**Kick-off: powered knee exoskeleton with muscle stimulation, left leg**

Rehabilitation clinics need it for patients relearning to walk: it bends and straightens the knee while stimulating the thigh muscles. We plan 40 a year.

**Wearers**
- Up to 100 kg, with a shank and foot of 6 kg.
- Knee axis to ankle axis 390 to 450 mm, fitted within 10 mm.
- Girths up to 570 mm at the upper thigh and 360 mm at the calf; waists 880 to 1,080 mm.

**Movement**
- Knee: 35 N m rated, at 180 degrees a second or more.
- Free flexion from 10 to 90 degrees. Never more than 1 degree past straight, even if control fails.
- The therapist can narrow either end by 40 degrees.
- The ankle stays free, 30 degrees up and 40 down. Anything in the shoe fits a heel 75 mm wide.

**Size and supply**
- At most 4.5 kg, of which 3.5 kg on the leg.
- At most 150 mm from the skin to the outermost point at the knee.
- A 22.2 V lithium pack, to suit the clinics' chargers. Rated draw 200 W; a 45-minute session at a 60 W mean.

**Safety**
- Two stimulation channels of 60 mA, isolated as type BF to IEC 60601-1.
- One hand movement stops torque and stimulation. The knee must then still move by hand.
- Indoors, dry, up to 28 °C. Touchable surfaces stay at or below 41 °C.

**Cost**
Aim for 6,000 euros a set in parts and labour, and at most 5,000 euros of tooling in all. We are a small workshop for rehabilitation devices: two fitters assemble everything by hand.

# The design

## What the leg asks of the knee

A horizontal shank and foot, with its mass 250 mm below the knee, needs 6 × 9.81 × 0.25 = 14.7 N m. The brief's 35 N m therefore governs. If the ankle cuff works alone, it presses with 35 / 0.235 = 149 N at the shortest setting. The motor can double its torque for seconds, so I size the frame for 70 N m.

## Where the drive and the weight go

| Choice | Alternative at the brief's limits | Why it loses |
|---|---|---|
| Drive on the knee axis | Screw actuator along the thigh, 45 mm crank | Over 105 degrees its lever falls to 45 cos 52.5 = 27 mm: 1.3 kN on the pivots, and bulk where the thigh cuff sits |
| 100:1 gear | 50:1 | 0.5 × 50 × 0.7 = 17.5 N m |
| | 160:1 | Even unloaded, 4,230 rpm × 6 / 160 = 159 degrees a second |
| Battery and main electronics on a belt | On the thigh | Adds about 0.8 kg to an estimated 3.1 kg: over 3.5 kg |
| One outer frame at the knee | Frames on both sides | Puts a second hinge between the knees |
| Sintered shells | Moulded shells | 17 shapes at even 2,000 euros a mould is 34,000 euros |

## A joint 131 mm deep

A frameless motor, wound for 21 V, gives 0.5 N m at 9.9 A. Through a size 20 strain wave gear at 70% efficiency, that is 0.5 × 100 × 0.7 = 35 N m, against the gear's rated 40. Under that load 180 degrees a second at the knee, or 3,000 rpm, takes 21 × 3,000 / 4,000 + 9.9 × 0.19 = 17.6 V. A 24 V winding would take 20.2 V, which the pack gives only down to about half charge.

At 22.2 V the motor could turn faster, but the controller holds the draw to 200 W. The electronics take 7 W of it and the windings 9.9² × 0.19 = 19 W. The other 174 W turn the motor at 174 / 0.5 = 348 radians a second, or the knee at 200 degrees a second.

The motor and circular spline sit on the thigh side, so no motor wire crosses the joint. The flexspline drives the output hub through eight M3 screws and a friction shim.

One 40 × 65 × 10 crossed roller bearing carries the hub. A 50 N side push at the sole, 531 mm down at the longest setting, tilts it with 27 N m. That is about 2 × 27 / 0.052 = 1.0 kN on its rollers, against 10.6 kN. A pair of ball bearings 12 mm wide would add at least 14 mm to the depth.

## A stop out of reach of fingers and software

A lug on the thigh upright runs between two shoes in a blind groove of the output link. The plates are 2 mm apart, so no fingertip gets in. Each shoe's polyurethane buffer takes the last 5 degrees, then a metal horn meets the lug.

The gear should ratchet at 330 N m at most. At a radius of 40 mm that is 8.2 kN on a 3.5 × 7.5 mm contact, or 312 MPa, against a yield of about 500 for 7075-T6. Rows of holes set each shoe in by 15, 30 or 45 degrees.

## From link to leg

The link narrows to a 22 × 10 mm beam, which sees about 88 MPa at 70 N m. Two strain bridges on it measure the knee's torque. Motor current would hide the gear's friction.

Two 4 mm dowels, 19 mm apart, pass the torque to the shank upright: 70 / 0.019 = 3.7 kN each. The upright's weakest section, through the dowel holes, sees 70,000 / 605 = 116 MPa, against about 240 for 6061-T6. The dowel holes are reamed through both pieces together, so these are renewed as a pair.

The wearer's length is set by nine holes in this upright. Ankle cuff, both stays and stirrup slide as one. Separate rows in the two stays wouldn't be parallel, and the gap between the ankle pivots would change with each step.

The stirrup keeps the device from sliding down the leg. Its sole plate is 68 wide and 3 thick, and its ankle hinges have no stops.

Thigh straps turn round a bar and close on long hook tabs. The belt's spare length lies doubled back through the cases' loops.

## Supply, stop and wires

The 3 Ah pack holds 22.2 × 3 = 66.6 Wh. It shares the back case with the control board. The stop button has its own case on the left flank, under the hand. One contact drops the motor relay, and the other cuts the stimulator's supply. There is no brake, so the knee can still be moved. So that a standing wearer sinks slowly instead of falling, a contact that closes without power must join the motor's windings through resistors, sized by test to let a hand still move the knee. Their room under the motor cap is still to be checked. A resistor takes up braking energy.

The 7 mm main cable runs from the belt down the inner thigh to the knee housing, with an in-line plug on the way. Only the 2.4 mm sensor lead crosses the joint, in a guided loop. Electrode leads have their own socket on the hip case and share no plug with another circuit.

## Making forty sets without moulds

| Pieces | Material | Process | What it asks of the shape |
|---|---|---|---|
| Thigh upright, output link | 7075 | Laser-cut, milled, anodised | Flat plates, 8 and 10 mm |
| Shank upright, inner stay; outer stay | 6061; 7075 | Laser-cut, bent, anodised | Inner bend radii of at least four thicknesses |
| Gear and motor housings, bearing cover, end shield | 6061 | Turned, milled | Seats on one axis |
| Output hub, seal sleeve | 7075 | Turned | Round sections |
| Rotor shaft, clamp ring, ankle pivots | Stainless 303 | Turned; shaft ground | Round sections |
| Sensor rod; magnet cup; strap stud | Stainless 304; brass; 6061 | Turned; rod ground | Round sections |
| Stop lug, shoes; buffers | 7075; TPU | Milled | Inner corners to suit the cutter |
| 17 shells, covers and cases | PA12 | Laser-sintered | No draft; metal inserts or tapping screws |
| Status lens | Resin | Printed | |
| Liners and pads | Foam | Cut; curved ones shaped warm | Even thickness |
| Straps, tabs, belt | Fabric | Cut, riveted or sewn | Flat outlines |
| Four boards | FR4 | Placed, reflowed | |

The motor, gear, bearings, pack, switches, plugs, electrodes and buckle are bought.

## Building and servicing it

1. Hub and roller bearing go into the gear housing, then shims, sleeve and cover.
2. Flexspline and circular spline follow. The motor, built aside, slides in last.
3. Drive board, junction block, thigh upright with its lug, link with its shoes, and shank upright are added.
4. The riveted shin and thigh cuffs are screwed on, then the ankle cuff with both stays, and the stirrup.
5. The back case is filled and the belt threaded through it; the hip and stop cases go on the belt before they are filled.

To change the length, the fitter takes out two M5 screws, slides the ankle section and puts them back. Electrodes change on their 2 mm pins.

## Does it meet the brief?

| Target | Verdict |
|---|---|
| 6 kg shank and foot | Met: 14.7 of 35 N m |
| Length | Met: 385 to 459 mm, at most 7.5 mm off |
| Girths | Met by geometry with 50 mm of strap held: about 640 mm thigh, 405 mm calf |
| Waist | Estimated 790 to 1,200 mm; to be tested |
| 35 N m, 180 degrees a second | Not shown yet. By calculation 35 N m at 200 with 22.2 V at the motor, and at 180 down to 17.6 V. 45 minutes use 45 of some 60 Wh; the six cells then rest at about 3.5 V each, or 21 V. Pack and wires, at an estimated 0.25 ohm, take (9.9 + 0.3) × 0.25 = 2.6 V, which leaves 18.4 V. Nothing is spare for a gear below 70%, and little for a higher resistance: both must be measured, and motor or pack changed if they fall short |
| Free flexion | Met: 5 to 100 degrees |
| Past straight | Metal contact at 0, plus 0.1 degree of play; flex under impact to be tested, at the 280 degrees a second that a runaway drive can reach on a full pack |
| Narrowing | Met: 45 degrees at either end |
| Ankle | Met: no stops, and the stays clear the stirrup from 35 degrees up to 45 down |
| Heel | Missed: 68 mm plate, but the stirrup is about 75 mm wide 28 mm above the sole and flares from there, inside the shoe. It must stay within 75 mm up to the shoe's rim, which takes room from the ankle bones: to be tested in the shoe |
| Supply | Met: the controller holds the rated draw to 200 W; 66.6 / 60 = 1.1 h, less about a tenth because charging ends at 24.5 V. Open: the buyer must say whether the clinics' chargers give 25.2 V and 1.5 A by a 5.5 × 2.5 mm plug |
| Mass | Budget 3.5 kg; the pieces and wire may reach 3.9 of the brief's 4.5, with 3.1 of 3.5 on the leg, before the changes named here and below. To be weighed with them |
| Depth at the knee | Met: 131 mm from the link's pad to the cap, and 144 from the skin under the lower thigh liner |
| Two channels, isolation | To be tested: 60 mA on each channel from the 80 V supply, and isolation at 1,500 V |
| One-hand stop, free knee | To be tested |
| 41 °C | Walking should warm the housing by 12 K, to 40 °C; to be tested, also on the back case |
| Cost | Not costed; sintering, laser-cut plates and bought drive parts serve it. Parts, labour and tooling must be priced before release |

I accept the last two of these points; the first three stay open:
- The controller lowers the torque to hold 41 °C, so 35 N m is available for minutes, not for a whole session. The brief calls it rated: the buyer must say how long it has to last, and if that is longer, the housing must shed more heat. Torque lowered in mid-step could drop the wearer, so the controller first warns the therapist by the status lens, early enough for the wearer to sit down; how early is to be tested.
- The shin plate has little margin: an estimated 45 MPa at 70 N m, against 48. With the stirrup out of the shoe it may take a set. Its inserts and the thigh shell have little margin at that torque too. A break could make the wearer fall, so all three must be strengthened to bear twice that torque, stirrup in or out; this adds mass. The first set gets a proof load.
- At the longest setting the ankle pivots stand 8.4 mm further inward, with only 5 mm beside each ankle bone. The upright's lower slope must lessen, or the ears stand wider.
- After a runaway on to the metal stop, the gear is inspected and the buffer renewed.
- The belt cases aren't sealed.

The model that follows doesn't yet have the resistors and their contact, the narrower stirrup, the stronger shin plate, inserts and thigh shell, or the added room at the ankle, and release waits for all of them and for a tested heat warning. The resistors and the heat warning are first tried on a wearer in a safety harness.

design.py (build123d, millimetres) builds the pieces and their assembly, and ends with product, the parts list, where each made piece names the folder of its shop programs. Its other words: bodies: what moves as one, the first standing still; joins: how the copies of a body hold; joints: a tree, each at 0 in the pose drawn; holds_by: the pair that keeps a setting, or hand, or load; stops: copies that meet at the end of a range; couples: gears, screws, belts and cables; order: each copy with the way it comes from, and how far; show: about six seconds of the product at work; stands: false if it is held, hung or bolted down; bends: pressed aside as the other moves; yearly: how many are made in a year; spec: the ratings, loads, sizes and flows of such a product; drives: what moves each axis; tools: tool points with their payload; unit: two parts of one bought reducer or screw; harnesses: wires and cables with their ends, holds and runs, cut to length; tolerances: datums, sizes and fits that matter, by piece. Part 1 of 4:

FILE: design.py
"""Powered knee exoskeleton with muscle stimulation, for the left leg."""

import math
from typing import NamedTuple

from build123d import *


# ---- Axes and pose
KNEE_HEIGHT, INSOLE = 500, 17  # above the ground; z = 0 is the insole of the shoe, on which the stirrup lies
THIGH_SWING, SHANK_SWING = 12, 8  # thigh forward, shank back
FLEXION = THIGH_SWING + SHANK_SWING
KNEE_TRAVEL = 105  # from a straight leg, metal to metal
SHANK_LENGTH, SOLE_DROP = 400, 72  # knee to ankle as it is set, ankle to sole
TOES_UP, TOES_DOWN = 35, 45  # the ankle hinge is free: the wearer's own ankle ends its travel
JUNCTION_ANGLE = 45  # the junction block stands this far forward of the thigh upright

# ---- Standard fasteners. Every machine screw but the grease screw is set with medium threadlocker
PITCH = {2: 0.4, 2.5: 0.45, 3: 0.5, 4: 0.7, 5: 0.8}  # ISO 261 coarse
CLEARANCE = {2.5: 2.9, 3: 3.4, 4: 4.5, 5: 5.5}  # ISO 273 medium
CAP_HEAD = {2.5: (4.5, 2), 3: (5.5, 2.5), 4: (7, 3), 5: (8.5, 4)}  # ISO 4762: head, key
BUTTON_KEY = {3: 2, 4: 2.5, 5: 3}  # ISO 7380 and ISO 10642
SUNK_HEAD = 2.24  # ISO 10642 head, in thread diameters
DRILL_POINT = 140
DOWEL_D, DOWEL_L, DOWEL_SEAT, PIN_FIT = 4, 12, 6, 0.02  # ISO 8734; a pin's hole is reamed so much under size to hold it, or over size to slip on
INSERT_L = {3: 4, 4: 5, 5: 6}  # heat-set inserts; their holes are 1 over the thread
CORD, SEAL_GROOVE = 1.5, 2  # O-ring cord and groove width
RIVET_D, RIVET_POST, RIVET_HOLE, RIVET_CAP, RIVET_CAP_T, RIVET_GRIP = 4, 3, 4.2, 9, 0.8, 4.1  # double-cap rivet: its post is upset in the socket of its cap, which sinks into the tape


class Holes(NamedTuple):
    """Like holes: their mouths, the way in, the drill, and what finishes them."""
    at: list
    way: tuple
    d: float
    depth: float
    tap: float = 0
    ream: float = 0
    finished: float = 0  # depth of the thread or reamed seat
    sink: float = 0  # diameter of a 90 degree countersink
    counterbore: tuple = ()  # diameter, depth
    pitch: float = 0


UP, DOWN = (0, 0, 1), (0, 0, -1)


def tapped(at, way, size, thread):
    return Holes(at, way, round(size - PITCH[size], 2), thread + 3 * PITCH[size], tap=size, finished=thread, sink=size + 0.4, pitch=PITCH[size])


def clear(at, way, size, depth, **head):
    return Holes(at, way, CLEARANCE[size], depth + 0.5, **head)


def reamed(at, way, size, seat):
    return Holes(at, way, round(size - 0.2, 1), seat + 1, ream=size, finished=seat, sink=round(size + 0.6, 1))


def polar(radius, angle, z=0):
    return radius * math.cos(math.radians(angle)), radius * math.sin(math.radians(angle)), z


def circle_of(d, count, z, start=0):
    return [polar(d / 2, start + k * 360 / count, z) for k in range(count)]


# ---- Bought drive parts
RATIO, GEAR_EFFICIENCY = 100, 0.7  # strain wave cup set, size 20
SPLINE_D, SPLINE_W, SPLINE_PCD, SPLINE_SCREWS, GEAR_HOLE = 70, 7.5, 62, 12, 3.5
CUP_D, CUP_L, CUP_WALL, CUP_BOSS, CUP_BOSS_T, CUP_BORE, CUP_PCD, CUP_SCREWS = 50.8, 21.3, 0.6, 32, 4.3, 16, 24, 8
SHIM_T = 0.15  # friction shim under the flexspline: with it the eight M3 screws carry 175 N m
WAVE_HUB, WAVE_L, WAVE_BORE = 20.9, 12.2, 9
KEY_W, KEY_L, KEY_SEAT, KEY_WAY = 3, 10, 1.8, 1.4  # DIN 6885 A
CLIP_T, CLIP_GROOVE, CLIP_GROOVE_W = 1, 8.6, 1.1  # DIN 471, 9 mm
ROLLER_BORE, ROLLER_OD, ROLLER_W, ROLLER_PCD = 40, 65, 10, 52  # crossed roller bearing
OUTER_SHIM, INNER_SHIM, RING_SHIM_T = (52, ROLLER_OD), (ROLLER_BORE, 50), 0.2  # DIN 988; each is chosen from 0.1 to 0.3 to suit its ring's measured width
FRONT_BEARING, REAR_BEARING = (12, 21, 5), (10, 19, 5)  # 6801 and 6800: bore, outside, width. Both have C3 clearance, which their press fits take up
STATOR_D, STATOR_BORE, STACK, END_WINDING, STATOR_RIM, STATOR_SLOTS = 60, 43, 10, 4.5, 1.8, 18
ROTOR_BORE, ROTOR_L, AIR_GAP, ROTOR_POLES, LEAD_R, HALL_RING_T = 33, 14, 0.6, 20, 25.5, 1.2
MOTOR_TORQUE, MOTOR_PEAK, MOTOR_RPM, MOTOR_AMPS = 0.5, 1, 4000, 9.9  # N m, N m, unloaded, rated
MOTOR_OHMS, MOTOR_VOLTS, BATTERY_VOLTS, DRAW_WATTS = 0.19, 21, 22.2, 200  # the controller holds the rated draw
MAGNET_D, MAGNET_T = 6, 2.5
ROD_BUSH = (3, 6, 4)  # sintered bronze: bore, outside, length
STANDOFF_L, STANDOFF_STUD, STANDOFF_AF = 7, 6, 5

# ---- Stations along the knee axis, outward from the thigh upright's outer face
UPRIGHT_T, LINK_T, LINK_GAP = 8, 10, 2
Z_LINK = -UPRIGHT_T - LINK_GAP
Z_LINK_IN = Z_LINK - LINK_T
Z_COVER, Z_CAP, Z_END = 3, 30, 108
Z_ROLLER = Z_COVER + 3  # the cover's spigot is centred over 2 of this, between the chamfers. This and the stations below
Z_SHOULDER = Z_ROLLER + ROLLER_W
Z_CUP = Z_SHOULDER + 3
Z_SPLINE = Z_CUP + CUP_L
Z_WAVE = Z_SPLINE + WAVE_L
Z_SPIGOT = Z_SPLINE + SPLINE_W + 3.5
Z_FLANGE, Z_FRONT, Z_STACK, Z_REAR, Z_SHIELD = 56, 54.5, 65, 80, 84
Z_FLOOR = Z_FRONT + FRONT_BEARING[2]
Z_ROTOR = Z_STACK + (STACK - ROTOR_L) / 2
FLANGE_T, SHIELD_T, SHIELD_PILOT_L = 3, 2.5, 2
Z_BOARD = Z_SHIELD + SHIELD_T + STANDOFF_L
Z_MAGNET = Z_BOARD - 2 - MAGNET_T
Z_LEADS = Z_STACK + STACK + END_WINDING

# ---- Actuator. Sections are (diameter, station, chamfer)
HOUSING_D, BARREL_D, MOTOR_D, STATOR_SEAT = 90, 82, 70, STATOR_D + 0.05
ARM_PCD, MOTOR_PCD, SHIELD_PCD, HUB_PCD, HUB_DOWEL_PCD = 77, 76, 65, 28, 33
CLOCK = 15  # first screw of each circle, from the junction block
SLEEVE_D, COVER_PILOT, COVER_PILOT_L, HUB_PILOT, HUB_PILOT_L = 47, 56, 5, 16, 3
SLIP, PRESS, BOND = 0.03, 0.01, 0.03  # off each pilot, on each bearing journal, and round a bonded ring
COVER_PLAY = 0.06  # off the cover's spigot in the bearing's H6 seat: the seal stands at most 0.04 off centre, of 0.25 of squeeze
CENTRING = 0.01  # off the spigots and the shaft that centre the wave generator, each finished to its measured bore
FRONT_SEAT = FRONT_BEARING[1] - PRESS  # with the housing at 80 C the bearing drops in, so that no force passes its balls
NIP = 0.03  # with their shims, cover and sleeve are this much too long, so that they clamp the roller bearing's rings
CLAMP_RING_T, ROD_D, ROD_PLAY, ROD_SEAT, SHAFT_BORE = 2.5, ROD_BUSH[0], 0.04, 10, 3.6
ROD_THREAD, ROD_RELIEF = 2, (1.5, 1.1)  # the magnet cup screws down on the rod's shoulder, and comes off to free the motor; the relief's diameter and width
MAGNET_CUP_D, MAGNET_CUP_FLATS, Z_ROD_SHOULDER = 9, 8, Z_MAGNET - 3
Z_HUB_FACE, Z_HUB_END, Z_NIP = Z_CUP - SHIM_T, Z_CUP + 6, Z_ROLLER - RING_SHIM_T + NIP
Z_COVER_SEAL, Z_MOTOR_SEAL = -1, Z_SPIGOT + 2.3
COVER_SEAL_D, MOTOR_SEAL_D = SLEEVE_D + 2.5, SPLINE_D - 2.4  # groove floors
WIRE_WAY_W, WIRE_WAY_FLOOR, BLOCK_SEAT = 14, 36.5, 42
NOTCH_FLOOR = WIRE_WAY_FLOOR - 1

HOUSING_OUTSIDE = [(HOUSING_D, Z_COVER, 0.5), (HOUSING_D, Z_CAP, 1), (BARREL_D, Z_CAP, 0), (BARREL_D, Z_FLANGE, 0.5)]
HOUSING_INSIDE = [(ROLLER_OD, Z_COVER, 0.5), (ROLLER_OD, Z_SHOULDER, 0), (56, Z_SHOULDER, 0), (56, Z_SPLINE, 0), (SPLINE_D, Z_SPLINE, 0), (SPLINE_D, Z_FLANGE, 0.6)]  # both seats H6
COVER_OUTSIDE = [(COVER_PILOT - SLIP, -COVER_PILOT_L, 0.5), (COVER_PILOT - SLIP, 0, 0), (HOUSING_D, 0, 0.5), (HOUSING_D, Z_COVER, 0.5), (ROLLER_OD - COVER_PLAY, Z_COVER, 0), (ROLLER_OD - COVER_PLAY, Z_NIP, 0.3)]
COVER_INSIDE = [(SLEEVE_D + 0.4, -COVER_PILOT_L, 0.3), (SLEEVE_D + 0.4, Z_COVER, 0.3), (56, Z_COVER, 0), (56, Z_NIP, 0)]
HUB_OUTSIDE = [(HUB_PILOT - SLIP, Z_LINK - HUB_PILOT_L, 0.5), (HUB_PILOT - SLIP, Z_LINK, 0), (ROLLER_BORE, Z_LINK, 0.5), (ROLLER_BORE, Z_SHOULDER, 0), (SLEEVE_D, Z_SHOULDER, 0.3),
               (SLEEVE_D, Z_CUP - 1, 0.3), (CUP_BOSS, Z_CUP - 1, 0), (CUP_BOSS, Z_HUB_FACE, 0.3), (CUP_BORE - SLIP, Z_HUB_FACE, 0), (CUP_BORE - SLIP, Z_HUB_END, 0.5)]
SLEEVE_OUTSIDE = [(SLEEVE_D, Z_LINK, 0.8), (SLEEVE_D, Z_NIP, 0.3)]
SLEEVE_INSIDE = [(ROLLER_BORE + 0.05, Z_LINK, 0.3), (ROLLER_BORE + 0.05, Z_NIP, 0.3)]
RING_OUTSIDE = [(CUP_BOSS, 0, 0.5), (CUP_BOSS, CLAMP_RING_T, 0.3)]
RING_INSIDE = [(CUP_BORE + 0.1, 0, 0.3), (CUP_BORE + 0.1, CLAMP_RING_T, 0.3)]
MOTOR_OUTSIDE = [(SPLINE_D - CENTRING, Z_SPIGOT, 0.5), (SPLINE_D - CENTRING, Z_FLANGE, 0), (BARREL_D, Z_FLANGE, 0.3), (BARREL_D, Z_FLANGE + FLANGE_T, 0.3), (MOTOR_D, Z_FLANGE + FLANGE_T, 0), (MOTOR_D, Z_SHIELD, 0.3)]
MOTOR_INSIDE = [(26, Z_SPIGOT, 0.3), (26, Z_WAVE + 0.8, 0), (18, Z_WAVE + 0.8, 0), (18, Z_FRONT, 0), (FRONT_SEAT, Z_FRONT, 0), (FRONT_SEAT, Z_FLOOR, 0.4),
                (STATOR_D - 2, Z_FLOOR, 0), (STATOR_D - 2, Z_STACK, 0), (STATOR_SEAT, Z_STACK, 0), (STATOR_SEAT, Z_SHIELD, 0.3)]
SHIELD_OUTSIDE = [(25, Z_REAR, 0.3), (25, Z_SHIELD - SHIELD_PILOT_L, 0), (STATOR_SEAT - CENTRING, Z_SHIELD - SHIELD_PILOT_L, 0.3), (STATOR_SEAT - CENTRING, Z_SHIELD, 0),
                  (MOTOR_D, Z_SHIELD, 0.3), (MOTOR_D, Z_SHIELD + SHIELD_T, 0.3), (25, Z_SHIELD + SHIELD_T, 0), (25, Z_REAR + 8.5, 0.5)]
SHIELD_INSIDE = [(REAR_BEARING[1] + BOND, Z_REAR, 0.4), (REAR_BEARING[1] + BOND, Z_REAR + REAR_BEARING[2] + 0.1, 0), (16, Z_REAR + REAR_BEARING[2] + 0.1, 0), (16, Z_REAR + 6.5, 0),
                 (MAGNET_CUP_D + 1, Z_REAR + 6.5, 0), (MAGNET_CUP_D + 1, Z_REAR + 8.5, 0)]
SHAFT_OUTSIDE = [(WAVE_BORE - CENTRING, Z_SPLINE - 2.8, 0.5), (WAVE_BORE - CENTRING, Z_WAVE, 0), (FRONT_BEARING[0] + PRESS, Z_WAVE, 0.3), (FRONT_BEARING[0] + PRESS, Z_FLOOR, 0), (14.5, Z_FLOOR, 0), (14.5, Z_ROTOR - 1.5, 0),
                 (ROTOR_BORE + 3, Z_ROTOR - 1.5, 0.3), (ROTOR_BORE + 3, Z_ROTOR, 0), (ROTOR_BORE - SLIP, Z_ROTOR, 0), (ROTOR_BORE - SLIP, Z_ROTOR + ROTOR_L - 2, 0.5),
                 (12.5, Z_ROTOR + ROTOR_L - 2, 0), (12.5, Z_REAR, 0), (REAR_BEARING[0] + PRESS, Z_REAR, 0), (REAR_BEARING[0] + PRESS, Z_REAR + 5.5, 0.4)]
MAGNET_CUP_OUTSIDE = [(MAGNET_CUP_D, Z_ROD_SHOULDER, 0.3), (MAGNET_CUP_D, Z_MAGNET + 2, 0.2)]
MAGNET_CUP_INSIDE = [(ROD_THREAD, Z_ROD_SHOULDER, 0), (ROD_THREAD, Z_MAGNET, 0), (MAGNET_D + 0.05, Z_MAGNET, 0), (MAGNET_D + 0.05, Z_MAGNET + 2, 0)]
ROD_OUTSIDE = [(ROD_D - ROD_PLAY, Z_HUB_END - ROD_SEAT, 0), (ROD_D - ROD_PLAY, Z_ROD_SHOULDER, 0.1), (ROD_THREAD, Z_ROD_SHOULDER, 0), (ROD_THREAD, Z_MAGNET - 0.1, 0.25)]
Z_KEY = Z_SPLINE + WAVE_L / 2 - 0.3
SHIELD_WINDOW = (18, 7)
SHIELD_SCREWS = [polar(SHIELD_PCD / 2, a)[:2] for a in (60, 120, 240, 300)]
CAP_SCREWS, Z_CAP_SCREW = (-30, 90, 210), 35
GREASE_ANGLE, Z_GREASE = 120, Z_ROLLER + ROLLER_W / 2

CAP_ROWS = [(43.5, 60), (42.5, 78), (39.5, 97)]  # radius, station along the barrel
CAP_END_R, CAP_WALL, CAP_SEAMS, CAP_SEAM_R = 28, 2.3, (39.5, 99), 0.6
BLOCK_W, BLOCK_TOP, BLOCK_WALL, BLOCK_ROOF, BLOCK_SCREW_Y, BLOCK_SCREW_SEAT = 32, 58, 2, 4, 12, 56
Z_MAIN_SOCKET, Z_LEAD_SOCKET, LEAD_SOCKET_R = 20, 10.5, 49
MAIN_THREAD, LEAD_THREAD, ELECTRODE_THREAD, GLAND_THREAD = (12, 1), (7, 0.5), (9, 0.6), (12, 1.5)
MAIN_FLATS, LEAD_FLATS, ELECTRODE_FLATS, PANEL_PLAY = 10.5, 6.3, 8.2, 0.2  # push-pull shell sizes 1, 00 and 0: two flats on the thread keep each from turning
MAIN_SOCKET_L, LEAD_SOCKET_L, SOCKET_FLANGE = 9, 6, 1.5
ELBOW_RISE, ELBOW_RUN, ELBOW_BEND, LEAD_PLUG_L, INLINE_L = 7, 21, 18, 17, 40
MAIN_CABLE_D, BELT_CABLE_D, SENSOR_LEAD_D, ELECTRODE_LEAD_D = 7, 5, 2.4, 3.2

ARM_TAPS = tapped(circle_of(ARM_PCD, 6, Z_COVER, -CLOCK), UP, 4, 10)
COVER_TAPS = tapped(circle_of(ARM_PCD, 6, Z_COVER, CLOCK), UP, 3, 8.5)
SPLINE_TAPS = tapped(circle_of(SPLINE_PCD, SPLINE_SCREWS, Z_SPLINE, CLOCK), DOWN, 3, 8)
MOTOR_TAPS = tapped(circle_of(MOTOR_PCD, 6, Z_FLANGE, 2 * CLOCK), DOWN, 3, 8.5)
BLOCK_TAPS = tapped([(BLOCK_SEAT, side * BLOCK_SCREW_Y, Z_MAIN_SOCKET + 2) for side in (-1, 1)], (-1, 0, 0), 3, 7)
CAP_TAPS = [tapped([polar(BARREL_D / 2, a, Z_CAP_SCREW)], polar(-1, a), 3, 7.5)._replace(sink=0) for a in CAP_SCREWS]
GREASE_PORT = tapped([polar(HOUSING_D / 2, GREASE_ANGLE, Z_GREASE)], polar(-1, GREASE_ANGLE), 4, 7.5)._replace(depth=13.5, sink=0)
COVER_HOLES = [clear(circle_of(ARM_PCD, 6, 0, -CLOCK), UP, 4, Z_COVER), clear(circle_of(ARM_PCD, 6, 0, CLOCK), UP, 3, Z_COVER, sink=3 * SUNK_HEAD + 0.2)]
HUB_LINK_HOLES = [tapped(circle_of(HUB_PCD, 6, Z_LINK), UP, 5, 11.5), reamed(circle_of(HUB_DOWEL_PCD, 2, Z_LINK, 90), UP, DOWEL_D - PIN_FIT, DOWEL_SEAT)]
HUB_GEAR_HOLES = [tapped(circle_of(CUP_PCD, CUP_SCREWS, Z_HUB_FACE), DOWN, 3, 8.5), reamed([(0, 0, Z_HUB_END)], DOWN, ROD_D, ROD_SEAT)]
RING_HOLES = clear(circle_of(CUP_PCD, CUP_SCREWS, CLAMP_RING_T), DOWN, 3, CLAMP_RING_T)
MOTOR_HOLES = clear(circle_of(MOTOR_PCD, 6, Z_FLANGE, 2 * CLOCK), UP, 3, FLANGE_T)
SHIELD_TAPS = tapped([(x, y, Z_SHIELD) for x, y in SHIELD_SCREWS], DOWN, 2.5, 5.5)
SHIELD_HOLES = Holes([(x, y, Z_SHIELD + SHIELD_T) for x, y in SHIELD_SCREWS], DOWN, 2.7, SHIELD_T + 0.5)
SHAFT_HOLES = Holes(circle_of(23, 6, Z_ROTOR + ROTOR_L - 2), DOWN, 7, ROTOR_L)  # they lighten the rotor's seat
ROD_BUSH_SEAT = reamed([(0, 0, SHAFT_OUTSIDE[-1][1])], DOWN, ROD_BUSH[1] - PRESS, ROD_BUSH[2])

# ---- Uprights, output link and stop
BAR_W, THIGH_TOP, EDGE_BREAK = 30, 325, 0.8
MOUTH_BREAK = 0.3  # on the holes that a hand can touch
ADJUST_FROM, ADJUST_PITCH, ADJUST_COUNT = 120, 15, 13
SADDLE_SCREWS = [ADJUST_FROM + ADJUST_PITCH * k for k in (0, 2, 5, 7)]
# A lug on the upright runs between two shoes in a blind groove of the link, out of the fingers' reach. Each shoe's buffer takes the last degrees
# before its horn meets the lug, so the knee never passes straight. Radii, and angles forward of the limb's line. All of the stop
GROOVE, GROOVE_DEEP, CUTTER_R = (24, 42.5), 7, 3
LUG, LUG_AT, LUG_SPAN, LUG_H = (24.5, 42), 60, 40, 8.5
TENON, TENON_R, TENON_PLAY, TENON_LEAD, MORTISE_DEEP, LUG_SCREWS = (9, 20), 36, 0.12, 0.3, 4.5, (-5, 5)  # the tenon takes the blow, and the screws hold the lug down
SHOE, SHOE_T, SHOE_SPAN, HORN_R, HORN_SPAN, HORN_ROOT_R = (24.2, 42.3), 8, 31, 38.5, 20, 2.2
BUFFER, BUFFER_STROKE = (25, 37.5), 5  # squeezed by a fifth it holds about 100 N m and has taken 6 J: the drive at 200 degrees a second and rated torque. The metal takes what a faster runaway brings
SETTING_R, SETTING_STEP, SETTINGS, SHOE_FIRST_SCREW = 37, 15, 3, 8  # each shoe can be set in from the groove's end by up to three steps
Z_GROOVE = Z_LINK - GROOVE_DEEP
SHOE_SEATS = [(LUG_AT - flexion + side * (LUG_SPAN / 2 + HORN_SPAN), side) for flexion, side in ((0, 1), (KNEE_TRAVEL, -1))]  # each buffer's seat, and the way its shoe lies
LINK_R, LINK_END, BEAM_W, BEAM_ROOT, BEAM_END, BEAM_SLOT = 45, 81, 22, 20, 48, 7
LAP_SCREWS = [(along, side * 8) for along in (54, 72) for side in (-1, 1)]  # below the axis, across the bar
LAP_DOWELS = [(63, side * 9.5) for side in (-1, 1)]  # they carry the knee's torque across the lap; their holes are reamed through both pieces, which stay a pair
SHANK_T, SHANK_TOP, SHANK_END, CUFF_SADDLE_END = 6, 47, 330, 288  # the upright ends between the outer stay and the padded ankle cuff at every length
SHANK_BENDS = [(86, 15), (142, 8)]  # below the axis, slope inward from there on
STAY_W, STAY_T, STAY_BEND_R = 20, 3, 12
OUTER_STAY_T, OUTER_STAY_BEND_R, OUTER_STAY_TOP, OUTER_STAY_BEND = 4, 20, 160, 326  # with the straps undone it carries the stirrup alone: 33 N m sideways at a hole
STAY_X, STAY_TOP, STAY_JOGGLE = -136.5, 196, (342, 382)  # the inner stay; it steps out round the ankle bone
# The ankle cuff, both stays and the stirrup slide along the shank upright as one, so the two ankle pivots keep their gap and stay in line
LENGTH_STEPS = (1, 4)  # holes in the upright to shorten and to lengthen the shank: 385 to 459 from knee to ankle
GAUGE, GAUGE_STATIONS = (7, 7, 0.3), (28, 42)  # two bridges on the beam's rear flank: three times the upper moment less twice the lower is the knee's torque, whatever the cross force
GUARD_W, GAUGE_EXIT = 6, 40  # a finger of the link guards the potted gauges, and the potting holds their leads in a hole through it
Z_GAUGE = Z_LINK - LINK_T / 2
LINK_PAD, LEAD_CLIP_AT = (42, BAR_W), (-15, 15)  # the pad lies over the head of the fibula, 1 behind the shin liner
LEAD_CLIP_W, LEAD_CLIP_T, LEAD_CLIP_REACH = 6, 0.8, 6.5
AMP_AT, AMP_COVER, AMP_WALL, AMP_SHELF_T = (-52, -37, -16), (59, 30, 10.5), 1.5, 3  # the amplifier stands behind the link, on a shelf of the shin plate
AMP_BOARD, AMP_BOARD_R, AMP_SCREWS, AMP_SPACER, AMP_EXIT_Y, AMP_EXIT_H = (36, 25, 1), 39, (36, 53), 2, 6, 4  # lengths from the cover's upper end
DRIVE_BOARD_D, DRIVE_BOARD_W, BOARD_T = 72, 56, 1.6


def shank_line(drop):
    """x of the shank upright's middle plane, so far below the knee axis."""
    ends = [bend[0] for bend in SHANK_BENDS[1:]] + [math.inf]
    return Z_LINK + SHANK_T / 2 - sum(max(min(drop, end) - start, 0) * math.tan(math.radians(slope)) for (start, slope), end in zip(SHANK_BENDS, ends))


def shank_face(drop, side=1):
    """A plane on the shank upright's outer (1) or inner (-1) face, its normal outward."""
    slope = [0, *(s for start, s in SHANK_BENDS if drop > start)][-1]
    return Plane((shank_line(drop), 0, -drop), x_dir=(0, 1, 0), z_dir=Vector(1, 0, 0).rotate(Axis.Y, slope)).offset(side * SHANK_T / 2)


CUFF_PITCH = ADJUST_PITCH * math.cos(math.radians(SHANK_BENDS[-1][1]))  # the drop from hole to hole along the sloping bar
SCREW_STEPS = 3  # holes from one screw of a stay to the other
SHIN_SCREWS = (101, 123)
CUFF_SCREWS, STAY_SCREWS = ((lower - SCREW_STEPS * pitch, lower) for lower, pitch in ((260, CUFF_PITCH), (310, ADJUST_PITCH)))
LENGTH_ROW = tuple(CUFF_SCREWS[0] + k * CUFF_PITCH for k in range(-LENGTH_STEPS[0], SCREW_STEPS + LENGTH_STEPS[1] + 1))
GUIDE_FOOT, GUIDE_FOOT_AT, GUIDE_SCREWS = (12, BAR_W - 2, 8), 94, (-8, 3)  # the guide arm's foot, so far up the thigh upright
ADJUST_HOLES = clear([(ADJUST_FROM + ADJUST_PITCH * k, 0, -UPRIGHT_T) for k in range(ADJUST_COUNT)], UP, 5, UPRIGHT_T, sink=CLEARANCE[5] + 2 * MOUTH_BREAK)
ADJUST_MOUTHS = ADJUST_HOLES._replace(at=[(x, y, 0) for x, y, _ in ADJUST_HOLES.at], way=DOWN)  # the same holes, from the outer face
UPRIGHT_HOLES = [
    clear(circle_of(ARM_PCD, 6, -UPRIGHT_T, JUNCTION_ANGLE - CLOCK), UP, 4, UPRIGHT_T, counterbore=(8, 4.2)),
    ADJUST_HOLES,
    tapped([(GUIDE_FOOT_AT, y, -UPRIGHT_T) for y in GUIDE_SCREWS], UP, 4, UPRIGHT_T + 2)]
MORTISE_HOLES = clear([tuple(Vector(TENON_R, y).rotate(Axis.Z, LUG_AT)) for y in LUG_SCREWS], DOWN, 4, UPRIGHT_T - MORTISE_DEEP, sink=4 * SUNK_HEAD + 0.2)
TENON_L = MORTISE_DEEP - 0.2
LUG_TAPS = tapped([(TENON_R, y, TENON_L) for y in LUG_SCREWS], DOWN, 4, TENON_L + LUG_H + 2)
SHOE_SCREWS = [SHOE_FIRST_SCREW + k * SETTING_STEP for k in range(-SETTINGS, 2)]
SHOE_TAPS = tapped([polar(SETTING_R, angle, SHOE_T / 2) for angle in SHOE_SCREWS[-2:]], DOWN, 5, SHOE_T + 2)
SETTING_HOLES = [Holes([polar(SETTING_R, seat + side * angle, Z_LINK_IN) for angle in SHOE_SCREWS], UP, 5.3, LINK_T - GROOVE_DEEP + 0.5) for seat, side in SHOE_SEATS]
GUARD_FACE = Plane((-GAUGE_EXIT, -BEAM_W / 2 - BEAM_SLOT - GUARD_W, Z_GAUGE), z_dir=(0, 1, 0))
GAUGE_HOLE = Holes([tuple(GUARD_FACE.offset(-1).origin)], tuple(GUARD_FACE.z_dir), 4, GUARD_W + 1.5)
GUIDE_HOLES = clear([(GUIDE_FOOT_AT, y, -UPRIGHT_T - GUIDE_FOOT[2]) for y in GUIDE_SCREWS], UP, 4, GUIDE_FOOT[2], counterbore=(8, 4))
LINK_HOLES = [
    clear(circle_of(HUB_PCD, 6, Z_LINK_IN), UP, 5, LINK_T, sink=5 * SUNK_HEAD + 0.2),
    reamed(circle_of(HUB_DOWEL_PCD, 2, Z_LINK_IN, 90), UP, DOWEL_D + PIN_FIT, LINK_T + 1),
    tapped([(-along, y, Z_LINK_IN) for along, y in LAP_SCREWS], UP, 5, LINK_T + 2),
    tapped([(*LEAD_CLIP_AT, Z_LINK_IN)], UP, 3, LINK_T + 1.5)]
LAP_DOWEL_SEATS = reamed([(-along, y, Z_LINK) for along, y in LAP_DOWELS], DOWN, DOWEL_D - PIN_FIT, LINK_T + 1)
SHANK_HOLES = [
    clear([(Z_LINK + SHANK_T, y, -along) for along, y in LAP_SCREWS], (-1, 0, 0), 5, SHANK_T),
    *(clear([tuple(shank_face(drop).origin)], tuple(-shank_face(drop).z_dir), 5, SHANK_T) for drop in SHIN_SCREWS + LENGTH_ROW),
    reamed([(Z_LINK + SHANK_T, y, -along) for along, y in LAP_DOWELS], (-1, 0, 0), DOWEL_D + PIN_FIT, SHANK_T + 1)._replace(sink=0)]


# ---- Cuffs. Each lies on a cone that stands for the leg. Outlines are (angle from the outer side, height, corner radius); the front is at -90
class Leg(NamedTuple):
    radius: float  # of the shell's inner face at height 0
    taper: float  # half angle


THIGH_LEG, SHIN_LEG, ANKLE_LEG = Leg(63.5, 6), Leg(53, 5), Leg(42, 4)
THIGH_CENTRE = -104
SHIN_CENTRE, SHIN_LEAN = (-75, 0, -92), 10
ANKLE_CENTRE, ANKLE_LEAN = (-89, 0, -250), 4
SHELL_T, LINER_T, THIN_LINER_T, WEBBING_T, ELECTRODE_T, SLOT_W = 3.5, 5, 3, 1, 1, 5
RAISED = SHELL_T + WEBBING_T  # the top of ribs, panels, slot frames and hook tabs

THIGH_SHELL = [(-135, 253, 5), (95, 253, 8), (95, 211, 8), (47, 211, 28), (47, 151, 28), (95, 151, 8), (95, 109, 8), (55, 112, 40), (22, 101, 15),
               (-22, 101, 15), (-58, 114, 60), (-128, 108, 5), (-128, 151, 5), (-47, 151, 28), (-47, 211, 28), (-135, 211, 5)]
INNER_SHELL = [(148, 96, 12), (216, 96, 10), (216, 180, 10), (190, 198, 15), (190, 252, 8), (148, 252, 8)]
UPPER_LINER = [(-176, 210, 4), (-100, 204, 200), (100, 204, 200), (180, 210, 4), (180, 268, 4), (-176, 268, 4)]
LOWER_LINER = [(-176, 104, 4), (-105, 101, 200), (-50, 93, 100), (50, 93, 100), (105, 104, 200), (180, 104, 4), (180, 168, 4), (100, 156, 200), (-95, 156, 150), (-150, 169, 60), (-176, 168, 4)]
INNER_ELECTRODE = [(-129, 164, 6), (-93, 164, 6), (-93, 220, 6), (-129, 220, 6)]
OUTER_ELECTRODE = [(-80, 173, 6), (-44, 168, 6), (-44, 220, 6), (-80, 220, 6)]
KNEE_ELECTRODE = [(-101, 101, 4), (-68, 81, 4), (-48, 119, 4), (-81, 139, 4)]
INNER_PIN, OUTER_PIN, KNEE_PIN = (-99, 166.5, -8), (-74, 175.5, -20), (-70, 88, -10)  # each electrode's socket for a 2 mm pin: angle, height, slope of its mouth
PIN_SOCKET = (2, 3.6, 12)  # bore, outside, length
SHIN_PLATE = [(-133, 20, 8), (-98, 34, 30), (-58, 32, 25), (-28, 13, 15), (18, 13, 5), (26, 24, 5), (78, 24, 6), (78, -18, 6), (24, -33, 15), (-42, -33, 60), (-80, -37, 80), (-108, -35, 14), (-120, -18, 8), (-133, -16, 5)]
SHIN_LINER = [(-136, 21, 8), (-98, 36, 30), (-57, 34, 25), (-27, 14, 15), (18, 14, 5), (30, 25, 5), (81, 25, 6), (81, -20, 6), (24, -35, 15), (-42, -35, 60), (-80, -39, 80), (-110, -37, 14), (-122, -19, 8), (-136, -17, 5)]
SHIN_PANEL = [(-131, 17, 6), (-98, 30, 26), (-60, 28, 20), (-39, 14, 12), (-39, -28, 12), (-80, -33, 80), (-106, -31, 11), (-118, -14, 8), (-131, -13, 4)]
SHIN_SWELL, SHIN_SWELL_AT = 5, -20  # the plate is so much thicker at its saddle's front edge, where the knee's torque bends it most
SHIN_NECK = Pos(polar(2 * SHIN_SWELL, SHIN_SWELL_AT))  # the axis of the swell, which runs out in the panel and under the shelf
SHIN_BOSS_AT = (-31, 5)  # about that axis
ANKLE_CUFF = [(-70, -90, 8), (42, -90, 12), (62, -56, 10), (62, 45, 30), (38, 99, 15), (-46, 99, 12), (-61, 66, 80), (-70, 33, 60)]
# The inner shell hangs on its stay alone, and swings out of the leg's way when the straps are undone. Its rear edge
INNER_ANKLE_SHELL = [(114, -58, 14), (138, -95, 12), (230, -95, 8), (241, -56, 8), (255, -51, 3), (256, 35, 20), (245, 62, 40), (220, 84, 25), (145, 88, 25), (114, 55, 30)]
OUTER_ANKLE_RIBS = [[(-58, 37, 1.5), (-52, 37, 1.5), (-34, 90, 1.5), (-40, 90, 1.5)], [(-52, -12, 1.5), (-31, -8, 1.5), (-31, -3, 1.5), (-52, -7, 1.5)]]
INNER_ANKLE_RIBS = [[(214, 38, 3), (238, 38, 3), (234, 58, 15), (214, 76, 3)], [(206, -3, 1.5), (231, -14, 1.5), (231, -9, 1.5), (206, 2, 1.5)]]
OUTER_ANKLE_PAD = [(-72, -93, 8), (44, -93, 12), (66, -57, 12), (66, 46, 30), (40, 102, 15), (-48, 102, 12), (-63, 67, 80), (-72, 33, 60)]
INNER_ANKLE_PAD = [(110, -59, 14), (136, -98, 12), (232, -98, 8), (243, -56, 30), (256, -20, 40), (257, 36, 20), (247, 64, 40), (221, 87, 25), (143, 91, 25), (110, 56, 30)]


class Strap(NamedTuple):
    """Loop-faced webbing that is riveted under a shell from start, turns round a bar at fold, and is pressed on its hook tab as far as tail."""
    leg: Leg
    height: float
    width: float
    start: float
    fold: float
    tail: float
    bar: float  # width of the raised bar
    tab: tuple  # the angles between which the hook tab lies on the outside
    rivets: tuple  # their angles
    spare: float = 0  # the angle to which a spare end lies doubled back from tail, held by a tip of hook tape


UPPER_THIGH_STRAP = Strap(THIGH_LEG, 232, 30, 64, 232, 45, bar=10, tab=(42, 222), rivets=(72, 86, 155, 165))
LOWER_THIGH_STRAP = UPPER_THIGH_STRAP._replace(height=130, fold=240, tab=(42, 228))
UPPER_ANKLE_STRAP = Strap(ANKLE_LEG, 16, 25, -20, -115, -31, bar=7, tab=(-100, -29), rivets=(-38,), spare=-112)
LOWER_ANKLE_STRAP = UPPER_ANKLE_STRAP._replace(height=-32, fold=-116)
ANKLE_STRAPS, FRONT, REAR = (UPPER_ANKLE_STRAP, LOWER_ANKLE_STRAP), Rot(0, 0, 0), Rot(0, 0, 165)  # like straps join the two shells in front and behind
TIP_SPAN, TIP_T = 24, 2  # stiff hook tape, sewn to the strap's end; the ankle straps have loops on both faces
DOUBLED = RAISED + WEBBING_T + TIP_T
SHIN_STRAP = [(60, -16, 8), (140, -16, 60), (190, 0, 60), (256, -11, 10), (256, 11, 10), (188, 35, 60), (140, 22, 60), (60, 22, 8)]  # it rises over the calf, and tapers to the stud
SHIN_TAB = [(57, -16, 3), *SHIN_STRAP[1:3], (212, -3, 3), (212, 26, 3), *SHIN_STRAP[5:7], (57, 22, 3)]  # it runs on round the calf under the strap
SHIN_RIVETS = [(66, -6), (66, 12)]
STUD_AT, STUD_D, STUD_NECK = (-122, 2), 15, 8
STUD_OUTSIDE = [(STUD_NECK, 0, 0), (STUD_NECK, WEBBING_T - 0.2, 0), (STUD_D, WEBBING_T - 0.2, 0.4), (STUD_D, 4.3, 1.5)]  # it clamps the shin strap's fixed end
LINER_STUD_AT, LINER_STUD_POST = (-35, 260), 4
SADDLE_FROM, SADDLE_TO, LIP_W, LIP_H, BAR_PLAY = 103, 251, 3.5, 5, 0.3
FLARE_FROM, FLARE_ANGLE = 250, 55  # the inner shell's top rim turns away from the skin
FLARE = [(155, FLARE_FROM + 1, 1), (184, FLARE_FROM + 1, 1), (184, FLARE_FROM + 12, 6), (155, FLARE_FROM + 12, 6)]
CABLE_CLIP_AT, CABLE_CLIP_L = (209, 167), 14
LEAD_CLIPS_AT = [(32, 238), (32, 140)]  # for the electrode lead
GUIDE_AT, GUIDE_LEAN, GUIDE_D, GUIDE_L = (-50, -56, 88), 25, 8, 30  # the guide that the sensor lead passes
KEEPER_FROM, KEEPER_TO, KEEPER_WALL = 191, 237, 3
TAG = (32, 11, 3)

# ---- Stirrup and ankle pivots, inside the shoe
BUSH_BORE, BUSH_OD, BUSH_L, BUSH_FLANGE, BUSH_FLANGE_T, BUSH_PLAY = 8, 10, 4, 15, 1, 0.1
ANKLE_CLEAR, EAR_T, EAR_R = 90, 5, 15  # between the ears: ankle bones of 80, and 5 on each side
SOLE_W, SOLE_T, HEEL, TOE, FLARE_DROPS = 68, 3, 45, 88, (15, 44)  # the plate fits a trainer's heel; the ears flare out between these drops below the ankle
STIRRUP_W = ANKLE_CLEAR + 2 * EAR_T
PIVOT_SPIGOT, PIVOT_HEAD, PIVOT_SLOT = 6, 14, (1.5, 0.8)
PIVOT_OUTSIDE = [(PIVOT_SPIGOT - 0.1, 0.5 - STAY_T, 0.3), (PIVOT_SPIGOT - 0.1, 0, 0), (BUSH_BORE - 0.05, 0, 0.1), (BUSH_BORE - 0.05, BUSH_L + 0.3, 0),
                 (PIVOT_HEAD, BUSH_L + 0.3, 0), (PIVOT_HEAD, BUSH_L + 1.8, 0.4)]


class Bar(NamedTuple):
    """Flat bar, bent along a spine of (x, drop below the knee axis)."""
    spine: list
    thickness: float
    width: float
    bend_radius: float
    corners: tuple  # radii at its upper and its lower end


def lapped(drop):
    """The middle of a stay that lies on the shank upright there."""
    middle = shank_face(drop).offset(OUTER_STAY_T / 2).origin
    return middle.X, -middle.Z


OUTER_STAY_X = lapped(OUTER_STAY_BEND)[0]
STAY_GAP = STIRRUP_W + 2 * (BUSH_FLANGE_T + BUSH_PLAY)
FOOT_X = OUTER_STAY_X - (OUTER_STAY_T + STAY_GAP) / 2
INNER_STAY_X = FOOT_X - (STAY_GAP + STAY_T) / 2
SHANK_UPRIGHT = Bar([(shank_line(drop), drop) for drop in (SHANK_TOP, *(start for start, _ in SHANK_BENDS), SHANK_END)], SHANK_T, BAR_W, 27, (3, 8))
OUTER_STAY = Bar([lapped(OUTER_STAY_TOP), lapped(OUTER_STAY_BEND), (OUTER_STAY_X, SHANK_LENGTH + BAR_W / 2)], OUTER_STAY_T, BAR_W, OUTER_STAY_BEND_R, (8, 14))
INNER_STAY = Bar([(STAY_X - STAY_T / 2, STAY_TOP), (STAY_X - STAY_T / 2, STAY_JOGGLE[0]), (INNER_STAY_X, STAY_JOGGLE[1]), (INNER_STAY_X, SHANK_LENGTH + STAY_W / 2)],
                 STAY_T, STAY_W, STAY_BEND_R, (8, 9))
OUTER_STAY_HOLES = [clear([tuple(shank_face(drop).origin) for drop in CUFF_SCREWS], tuple(shank_face(CUFF_SCREWS[1]).z_dir), 5, OUTER_STAY_T),
                    Holes([(OUTER_STAY_X + OUTER_STAY_T / 2, 0, -SHANK_LENGTH)], (-1, 0, 0), PIVOT_SPIGOT, OUTER_STAY_T)]
INNER_STAY_HOLES = [clear([(STAY_X, 0, -drop) for drop in STAY_SCREWS], (-1, 0, 0), 4, STAY_T),
                    Holes([(INNER_STAY_X - STAY_T / 2, 0, -SHANK_LENGTH)], (1, 0, 0), PIVOT_SPIGOT, STAY_T)]

# ---- Belt and its cases
BELT_CENTRE, BELT_LEAN, BELT_W = (-208, 95, 1042), 5, 25
WAIST = [(70, -100, 50), (150, 14, 62), (105, 100, 50)]  # corners of the left half: x, y, radius
BUCKLE_W, BUCKLE_H, BUCKLE_SOCKET, BUCKLE_PLUG, BUCKLE_SLOT, BUCKLE_BAR, BUCKLE_WALL, BUCKLE_MOUTH = 31, 8, 31, 18, 3.5, 3.2, 1.4, 6
BUCKLE_GROOVE = (16, 2.5, 0.5)  # along the middle of the socket's face
BELT_FRONT = WAIST[0][1]
SPARE_LIFT, SPARE_END = WEBBING_T + 0.2, -70  # the free end lies doubled back through the cases' loops as far as this x: the belt lets out from 790 to 1200
BELT_FACE = WEBBING_T / 2 + SPARE_LIFT
KEEPER_AT, BELT_KEEPER = 36, (10, 1)  # width and thickness
LOOP_GRIP = 0.4  # the cases' loops squeeze the doubled belt by this much, and stay where a hand slides them


def waist_centre(k):
    """The centre of the belt's curve at corner k of its left half."""
    before, corner, after = (Vector(p[:2]) for p in [(0, BELT_FRONT), *WAIST, (0, WAIST[-1][1])][k:k + 3])
    back, on = (before - corner).normalized(), (after - corner).normalized()
    return corner + (back + on).normalized() * (WAIST[k][2] / math.sin(math.radians(back.get_angle(on)) / 2))


def on_belt(k, along):
    """The place of a case on the belt, so far past corner k."""
    side = (Vector(WAIST[k + 1][:2]) - Vector(WAIST[k][:2])).normalized()
    return Plane(Vector(WAIST[k][:2]) + side * along, x_dir=side, z_dir=side.cross(Vector(UP))).offset(BELT_FACE).location


SPARE = [(*tuple(Vector(x, y) + (Vector(x, y) - waist_centre(k)) * (SPARE_LIFT / r))[:2], r + SPARE_LIFT) for k, (x, y, r) in enumerate(WAIST)]
BELT_PATH = [(SPARE_END, WAIST[-1][1] + SPARE_LIFT, 0), *SPARE[::-1],
             (13, BELT_FRONT - SPARE_LIFT, 1.6), (13, BELT_FRONT - 8, 1.6), (7, BELT_FRONT - 8, 1.6), (7, BELT_FRONT, 1.6),  # through the buckle's plug
             *WAIST, *((-x, y, r) for x, y, r in WAIST[::-1]),
             (-26.6, BELT_FRONT, 1.6), (-26.6, BELT_FRONT - 6.9, 1.6), (-32, BELT_FRONT - 6.9, 3), (-37, BELT_FRONT - 1.2, 3), (-50, BELT_FRONT - 1.2, 0)]  # round the socket's bar
PAD_H, PAD_T, PAD_SPAN, WELT_H, WELT_SPAN = 78, 10, (146, 214), 68, (190, 197)
TAIL_ANGLE, TAIL_W, TAIL_PATH = 8, 10, [(0, 8), (4, -25), (11, -45), (12, -66)]
CASE_WALL, CASE_BOSS, CASE_BOSS_IN, CASE_PILOT, BOARD_SEAT, LID_T, LID_KEY = 2.5, 7, 7, 2.3, 10, 3, 2
HIP_CASE, HIP_CORNER, HIP_BLEND, HIP_LID_H = (66, 95, 24), 14, 28, 9  # its front corners blend to the larger radius at the belt
HIP_RIBS, HIP_RIB = (13, 19), (64, 2.4, 1)  # on the front wall, so far from the back; length, width, height
HIP_LID_RIBS = [((-19, 20), (-19, -30)), ((-2, 18), (9, -36))]  # from end to end
HIP_GLAND, ELECTRODE_AT, STIM_BOARD, STIM_SCREWS = (-17, 13), (17, 12), (46, 68), [(x, y) for x in (-19, 19) for y in (-30, 30)]
STIM_BOARD_X = -5
LENS, LENS_AT = (34, 9), (6, 27)
STOP_CASE, STOP_CORNER, STOP_LID_H, STOP_AT = (44, 64, 27), 10, 6, (0, 15)  # on the wearer's flank, under the hand and clear of a backrest
BACK_CASE, BACK_CORNER, BACK_LID_H = (190, 80, 38), 10, 7

BATTERY, BATTERY_X = (57, 68, 38), 53.5  # six 18650 cells, three by two
BATTERY_PAD = (36, 50, 3)  # the lid squeezes it by a third
CONTROL_BOARD, CONTROL_AT = (100, 58), (-32, -4)
CONTROL_SCREWS = [(x, y) for x in (-46, 46) for y in (-25, 25)]
MAIN_GLAND, BELT_GLAND, STOP_GLAND, ROCKER_AT, CHARGE_AT = (-73, 27), (-18, 27), (-40, 27), (7, 27), (-66, 27)  # along the wall, above the back
# The glands relieve the cables. The cases are for indoor use, and are not sealed
GLAND_H, GLAND_STUB, GLAND_RING, GLAND_HEX, GLAND_FLATS, GLAND_NECK, GLAND_SEAL, GLAND_BORE, GLAND_NUT = 21, 7, 1, 5, 15, 12.4, 9.8, 7, (18, 5)
PANEL = 2  # the wall for which the catalogue draws the nuts of gland and stop button
STOP_THREAD, STOP_DEEP, STOP_TRAVEL, STOP_RISE, STOP_BLOCK_W, STOP_TAG, STOP_TAG_PITCH = 16, 28, 4, 27, 8.8, 6, 13.3
STOP_KEY = (1.5, 1.5, PANEL - 0.2)  # the lug that keeps it from turning: width, height over the thread, length
ROCKER_CUT, ROCKER_DEEP, ROCKER_TABS, ROCKER_TILT = (19.4, 13), 12.5, (0, 7), 10
CHARGE_THREAD, CHARGE_FLATS, CHARGE_DEEP, CHARGE_TAG, CHARGE_TAG_PITCH = 12, 11, 14, 4.5, 4

# ---- Where things stand
OUTWARD = Plane((0, 0, 0), x_dir=(0, 0, 1), z_dir=(1, 0, 0)).location  # x up the limb, y forward, z along the knee axis
THIGH = Pos(0, 0, KNEE_HEIGHT - INSOLE) * Rot(-THIGH_SWING, 0, 0)
SHANK = Pos(0, 0, KNEE_HEIGHT - INSOLE) * Rot(SHANK_SWING, 0, 0)
ARM, LINK = THIGH * OUTWARD, SHANK * OUTWARD
DRIVE = ARM * Rot(0, 0, JUNCTION_ANGLE)
THIGH_CUFF = THIGH * Pos(THIGH_CENTRE, 0, 0)
SHIN_IN_SHANK, ANKLE_IN_SHANK = Pos(SHIN_CENTRE) * Rot(0, SHIN_LEAN, 0), Pos(ANKLE_CENTRE) * Rot(0, ANKLE_LEAN, 0)
SHIN, ANKLE = SHANK * SHIN_IN_SHANK, SHANK * ANKLE_IN_SHANK
FOOT = SHANK * Pos(FOOT_X, 0, -SHANK_LENGTH)
AMP_IN_SHANK = OUTWARD * Pos(AMP_AT)
GUIDE_IN_THIGH = Pos(GUIDE_AT) * Rot(15, 0, 0) * Rot(0, 180 - GUIDE_LEAN, 0)
BELT = Pos(BELT_CENTRE) * Rot(0, -BELT_LEAN, 0)
HIP, FLANK = BELT * on_belt(0, 66), BELT * on_belt(1, 60)
BACK = BELT * Plane((0, WAIST[2][1] + BELT_FACE, 0), x_dir=(-1, 0, 0), z_dir=(0, 1, 0)).location
FLIP = Rot(180, 0, 0)
STANDING, HANGING = (Align.CENTER, Align.CENTER, Align.MIN), (Align.CENTER, Align.CENTER, Align.MAX)


# ---- Features that several pieces share
def half_section(outside, inside=()):
    """The half section of a turned piece, with its chamfers."""
    corners = [*outside, *(inside[::-1] or [(0, outside[-1][1], 0), (0, outside[0][1], 0)])]
    with BuildSketch(Plane.XZ) as section:
        Polygon(*[(d / 2, z) for d, z, _ in corners], align=None)
        for d, z, size in corners:
            if size:
                chamfer(section.vertices().sort_by_distance((d / 2, z, 0))[0], size)
    return section.sketch


def drilled(*sets):
    """What the drills, taps, reamers and countersinks take out."""
    cuts = []
    for holes in sets:
        with BuildPart() as cut:
            Cylinder(holes.d / 2, holes.depth, align=STANDING)
            with Locations((0, 0, holes.depth)):
                Cone(holes.d / 2, 0, holes.d / 2 / math.tan(math.radians(DRILL_POINT / 2)), align=STANDING)
            if holes.finished:
                Cylinder((holes.tap or holes.ream) / 2, holes.finished, align=STANDING)
            if holes.sink:
                Cone(holes.sink / 2, 0, holes.sink / 2, align=STANDING)
            if holes.counterbore:
                Cylinder(holes.counterbore[0] / 2, holes.counterbore[1], align=STANDING)
        cuts += [Plane(mouth, z_dir=holes.way) * cut.part for mouth in holes.at]
    return cuts


def rounded_outline(corners):
    """A polygon of (x, y, corner radius)."""
    with BuildSketch() as outline:
        with BuildLine():
            Polyline([corner[:2] for corner in corners], close=True)
        make_face()
        for x, y, radius in corners:
            if radius:
                fillet(outline.vertices().sort_by_distance((x, y, 0))[0], radius)
    return outline.sketch


def sector(radii, first, last):
    """A piece of a ring between two radii and two angles."""
    with BuildSketch() as piece:
        with BuildLine():
            inner = CenterArc((0, 0), radii[0], first, last - first)
            outer = CenterArc((0, 0), radii[1], first, last - first)
            for end in (0, 1):
                Line(inner @ end, outer @ end)
        make_face()
    return piece.sketch


def leg_radius(leg, height):
    return leg.radius + height * math.tan(math.radians(leg.taper))


def leg_normal(leg, angle):
    return Vector(polar(math.cos(math.radians(leg.taper)), angle, -math.sin(math.radians(leg.taper))))


def leg_point(leg, angle, height, lift=0):
    return Vector(polar(leg_radius(leg, height), angle, height)) + leg_normal(leg, angle) * lift


def on_leg(leg, angle, height, lift=0):
    """The plane that touches the cone there: x round the leg, y up it, z outward."""
    return Plane(leg_point(leg, angle, height, lift), x_dir=polar(1, angle + 90), z_dir=leg_normal(leg, angle))


def band(leg, low, high, bottom, top, start, end):
    """A strip round the cone between two lifts, two heights and two angles."""
    with BuildPart() as strip:
        section = Face(Wire.make_polygon([leg_point(leg, min(start, end), h, lift) for h, lift in ((bottom, low), (bottom, high), (top, high), (top, low))]))
        revolve(section, Axis.Z, abs(end - start))
    return strip.part


def wrapped(leg, low, high, corners):
    """An outline wrapped on the cone and thickened between two lifts, its edges square to the surface."""
    angles, heights = [c[0] for c in corners], [c[1] for c in corners]
    per_degree = math.radians(leg_radius(leg, (min(heights) + max(heights)) / 2))
    rim = []
    for edge in rounded_outline([(a * per_degree, h, r) for a, h, r in corners]).edges():
        steps = 6 + int(edge.length / 6)
        points = edge.positions([k / steps for k in range(steps + 1)])
        rails = [Edge.make_spline([leg_point(leg, p.X / per_degree, p.Y, lift) for p in points], parameters=list(range(steps + 1))) for lift in (low - 1, high + 1)]
        rim.append(Face.make_surface_from_curves(*rails))
    blank = band(leg, low, high, min(heights) - 2, max(heights) + 2, min(angles) - 1, max(angles) + 1)
    return min(blank.solid().split(Shell(rim), Keep.ALL), key=lambda piece: piece.bounding_box().size.Z)


def leg_room(leg, bottom, top, lift):
    """All that lies inside the cone."""
    with BuildPart() as room:
        with Locations((0, 0, bottom)):
            Cone(leg_radius(leg, bottom) + lift, leg_radius(leg, top) + lift, top - bottom, rotation=(0, 0, -90), align=STANDING)
    return room.part


def strap_angle(strap, past):
    """The angle so many millimetres past a strap's fold."""
    return strap.fold + math.copysign(1, strap.fold - strap.start) * math.degrees(past / leg_radius(strap.leg, strap.height))


def strap_patch(strap, angles, width, corner):
    """An outline on a strap's line between two angles."""
    (first, last), bottom, top = sorted(angles), strap.height - width / 2, strap.height + width / 2
    return [(first, bottom, corner), (last, bottom, corner), (last, top, corner), (first, top, corner)]


def rivet_places(strap):
    return [(angle, strap.height) for angle in strap.rivets]


def rivet_holes(leg, places, depth=RAISED + 2, **seat):
    return drilled(*(Holes([tuple(leg_point(leg, angle, height, -1))], tuple(leg_normal(leg, angle)), RIVET_HOLE, depth, **seat) for angle, height in places))


def slot_frame(strap):
    """The raised frame round a strap's slot, which thickens the bar and its two ends."""
    return wrapped(strap.leg, SHELL_T - 1, RAISED, strap_patch(strap, (strap_angle(strap, -strap.bar), strap_angle(strap, SLOT_W + 3)), 1.32 * strap.width, 4))


def strap_way(strap):
    """The rebate in which a strap lies under a shell, its rivets' holes, and the slot that it turns through."""
    way = math.copysign(1, strap.fold - strap.start)
    bottom, top = strap.height - strap.width / 2 - 0.6, strap.height + strap.width / 2 + 0.6
    with BuildPart() as slot:
        with BuildSketch(on_leg(strap.leg, strap.fold, strap.height, -2)):
            with Locations((way * SLOT_W / 2, 0)):
                RectangleRounded(SLOT_W, strap.width + 3, 1.5)
        extrude(amount=RAISED + 3)
    return [band(strap.leg, -1, WEBBING_T, bottom, top, strap.start - way, strap.fold + way), slot.part, *rivet_holes(strap.leg, rivet_places(strap))]


def strap_layers(strap):
    """The lift, and the first and last angle, of each of a strap's layers in turn."""
    return [(0, strap.start, strap.fold), (RAISED, strap.fold, strap.tail), *([(DOUBLED, strap.tail, strap.spare)] if strap.spare else [])]


def folded_strap(strap):
    half, layers = strap.width / 2 * math.cos(math.radians(strap.leg.taper)), strap_layers(strap)
    with BuildPart() as webbing:
        for lift, first, last in layers:
            add(band(strap.leg, lift, lift + WEBBING_T, strap.height - half, strap.height + half, first, last))
        for (low, first, last), (high, _, _) in zip(layers, layers[1:]):
            turn = on_leg(strap.leg, last, strap.height, (low + high + WEBBING_T) / 2)
            with BuildSketch(Plane(turn.origin, x_dir=turn.x_dir * math.copysign(1, last - first), z_dir=turn.y_dir).offset(-strap.width / 2)):
                Circle((high - low + WEBBING_T) / 2)
                Circle((high - low - WEBBING_T) / 2, mode=Mode.SUBTRACT)
                Rectangle(SLOT_W, 2 * SLOT_W, align=(Align.MIN, Align.CENTER), mode=Mode.INTERSECT)
            extrude(amount=strap.width)
        add(rivet_holes(strap.leg, rivet_places(strap), depth=SHELL_T - 1), mode=Mode.SUBTRACT)
    return webbing.part


def tab_of(strap):
    """The cone, outline and rivets of a strap's hook tab."""
    return strap.leg, strap_patch(strap, strap.tab, strap.width, 3), [place for place in rivet_places(strap) if strap.tab[0] < place[0] < strap.tab[1]]


def hook_tab(leg, outline, rivets):
    with BuildPart() as tab:
        add(wrapped(leg, SHELL_T, RAISED, outline))
        add(rivet_holes(leg, rivets), mode=Mode.SUBTRACT)
    return tab.part


def bar_spine(bar):
    with BuildLine(Plane.XZ) as spine:
        FilletPolyline([(x, -drop) for x, drop in bar.spine], radius=bar.bend_radius + bar.thickness / 2)
    return spine.wire()


def bent_bar(bar, holes):
    spine = bar_spine(bar)
    with BuildPart() as bent:
        with BuildSketch(Plane(spine @ 0, x_dir=(0, 1, 0), z_dir=spine % 0)):
            Rectangle(bar.width, bar.thickness)
        sweep(path=spine)
        for end, radius in zip((-1, 0), bar.corners):
            fillet(bent.faces().sort_by(Axis.Z)[end].edges().sort_by(SortBy.LENGTH)[:2], radius)
        add(drilled(*holes), mode=Mode.SUBTRACT)
    return bent.part


def saddle(face, length, width, lip, flare, deep):
    """A seat for a bar that lies on the plane along its y: lips beside the bar, flanks that spread toward the shell."""
    half = width / 2 + BAR_PLAY + LIP_W
    with BuildPart() as seat:
        with BuildSketch(Plane(face.origin, x_dir=face.x_dir, z_dir=-face.y_dir).offset(-length / 2)):
            add(rounded_outline([(-half - flare, -deep, 0), (half + flare, -deep, 0), (half, -1, 6), (half, lip, 1.5), (-half, lip, 1.5), (-half, -1, 6)]))
            Rectangle(width + 2 * BAR_PLAY, lip, align=(Align.CENTER, Align.MIN), mode=Mode.SUBTRACT)
        extrude(amount=length)
    return seat.part


def insert_holes(faces, size):
    return [Holes([tuple(face.origin)], tuple(-face.z_dir), size + 1, INSERT_L[size] + 3) for face in faces]


# ---- Frame
def thigh_upright_outline():
    with BuildSketch() as outline:
        Circle(HOUSING_D / 2)
        add(rounded_outline([(0, -38, 0), (92, -BAR_W / 2, 80), (THIGH_TOP, -BAR_W / 2, 8), (THIGH_TOP, BAR_W / 2, 8), (92, BAR_W / 2, 80), (0, 38, 0)]))
        fillet(outline.vertices().filter_by_position(Axis.X, 20, 44), 30)
    return outline.sketch


def tenon_outline(play=0):
    with BuildSketch() as outline:
        with Locations((TENON_R, 0)):
            RectangleRounded(TENON[0] - play, TENON[1] - play, CUTTER_R)
    return outline.sketch


def mortise():
    return Pos(0, 0, -UPRIGHT_T) * Rot(0, 0, LUG_AT) * tenon_outline()


def make_thigh_upright():
    with BuildPart() as upright:
        extrude(thigh_upright_outline(), UPRIGHT_T, dir=DOWN)
        Hole(COVER_PILOT / 2)
        chamfer(upright.edges().filter_by(Plane.XY), EDGE_BREAK)
        extrude(mortise(), MORTISE_DEEP, mode=Mode.SUBTRACT)
        add(drilled(*UPRIGHT_HOLES, ADJUST_MOUTHS, MORTISE_HOLES), mode=Mode.SUBTRACT)
    return upright.part


def lug_outline():
    return sector(LUG, -LUG_SPAN / 2, LUG_SPAN / 2)


def make_stop_lug():
    with BuildPart() as lug:
        extrude(lug_outline(), LUG_H, dir=DOWN)
        extrude(tenon_outline(TENON_PLAY), TENON_L)
        chamfer(lug.edges().group_by(Axis.Z)[-1], TENON_LEAD)
        add(drilled(LUG_TAPS), mode=Mode.SUBTRACT)
    return lug.part
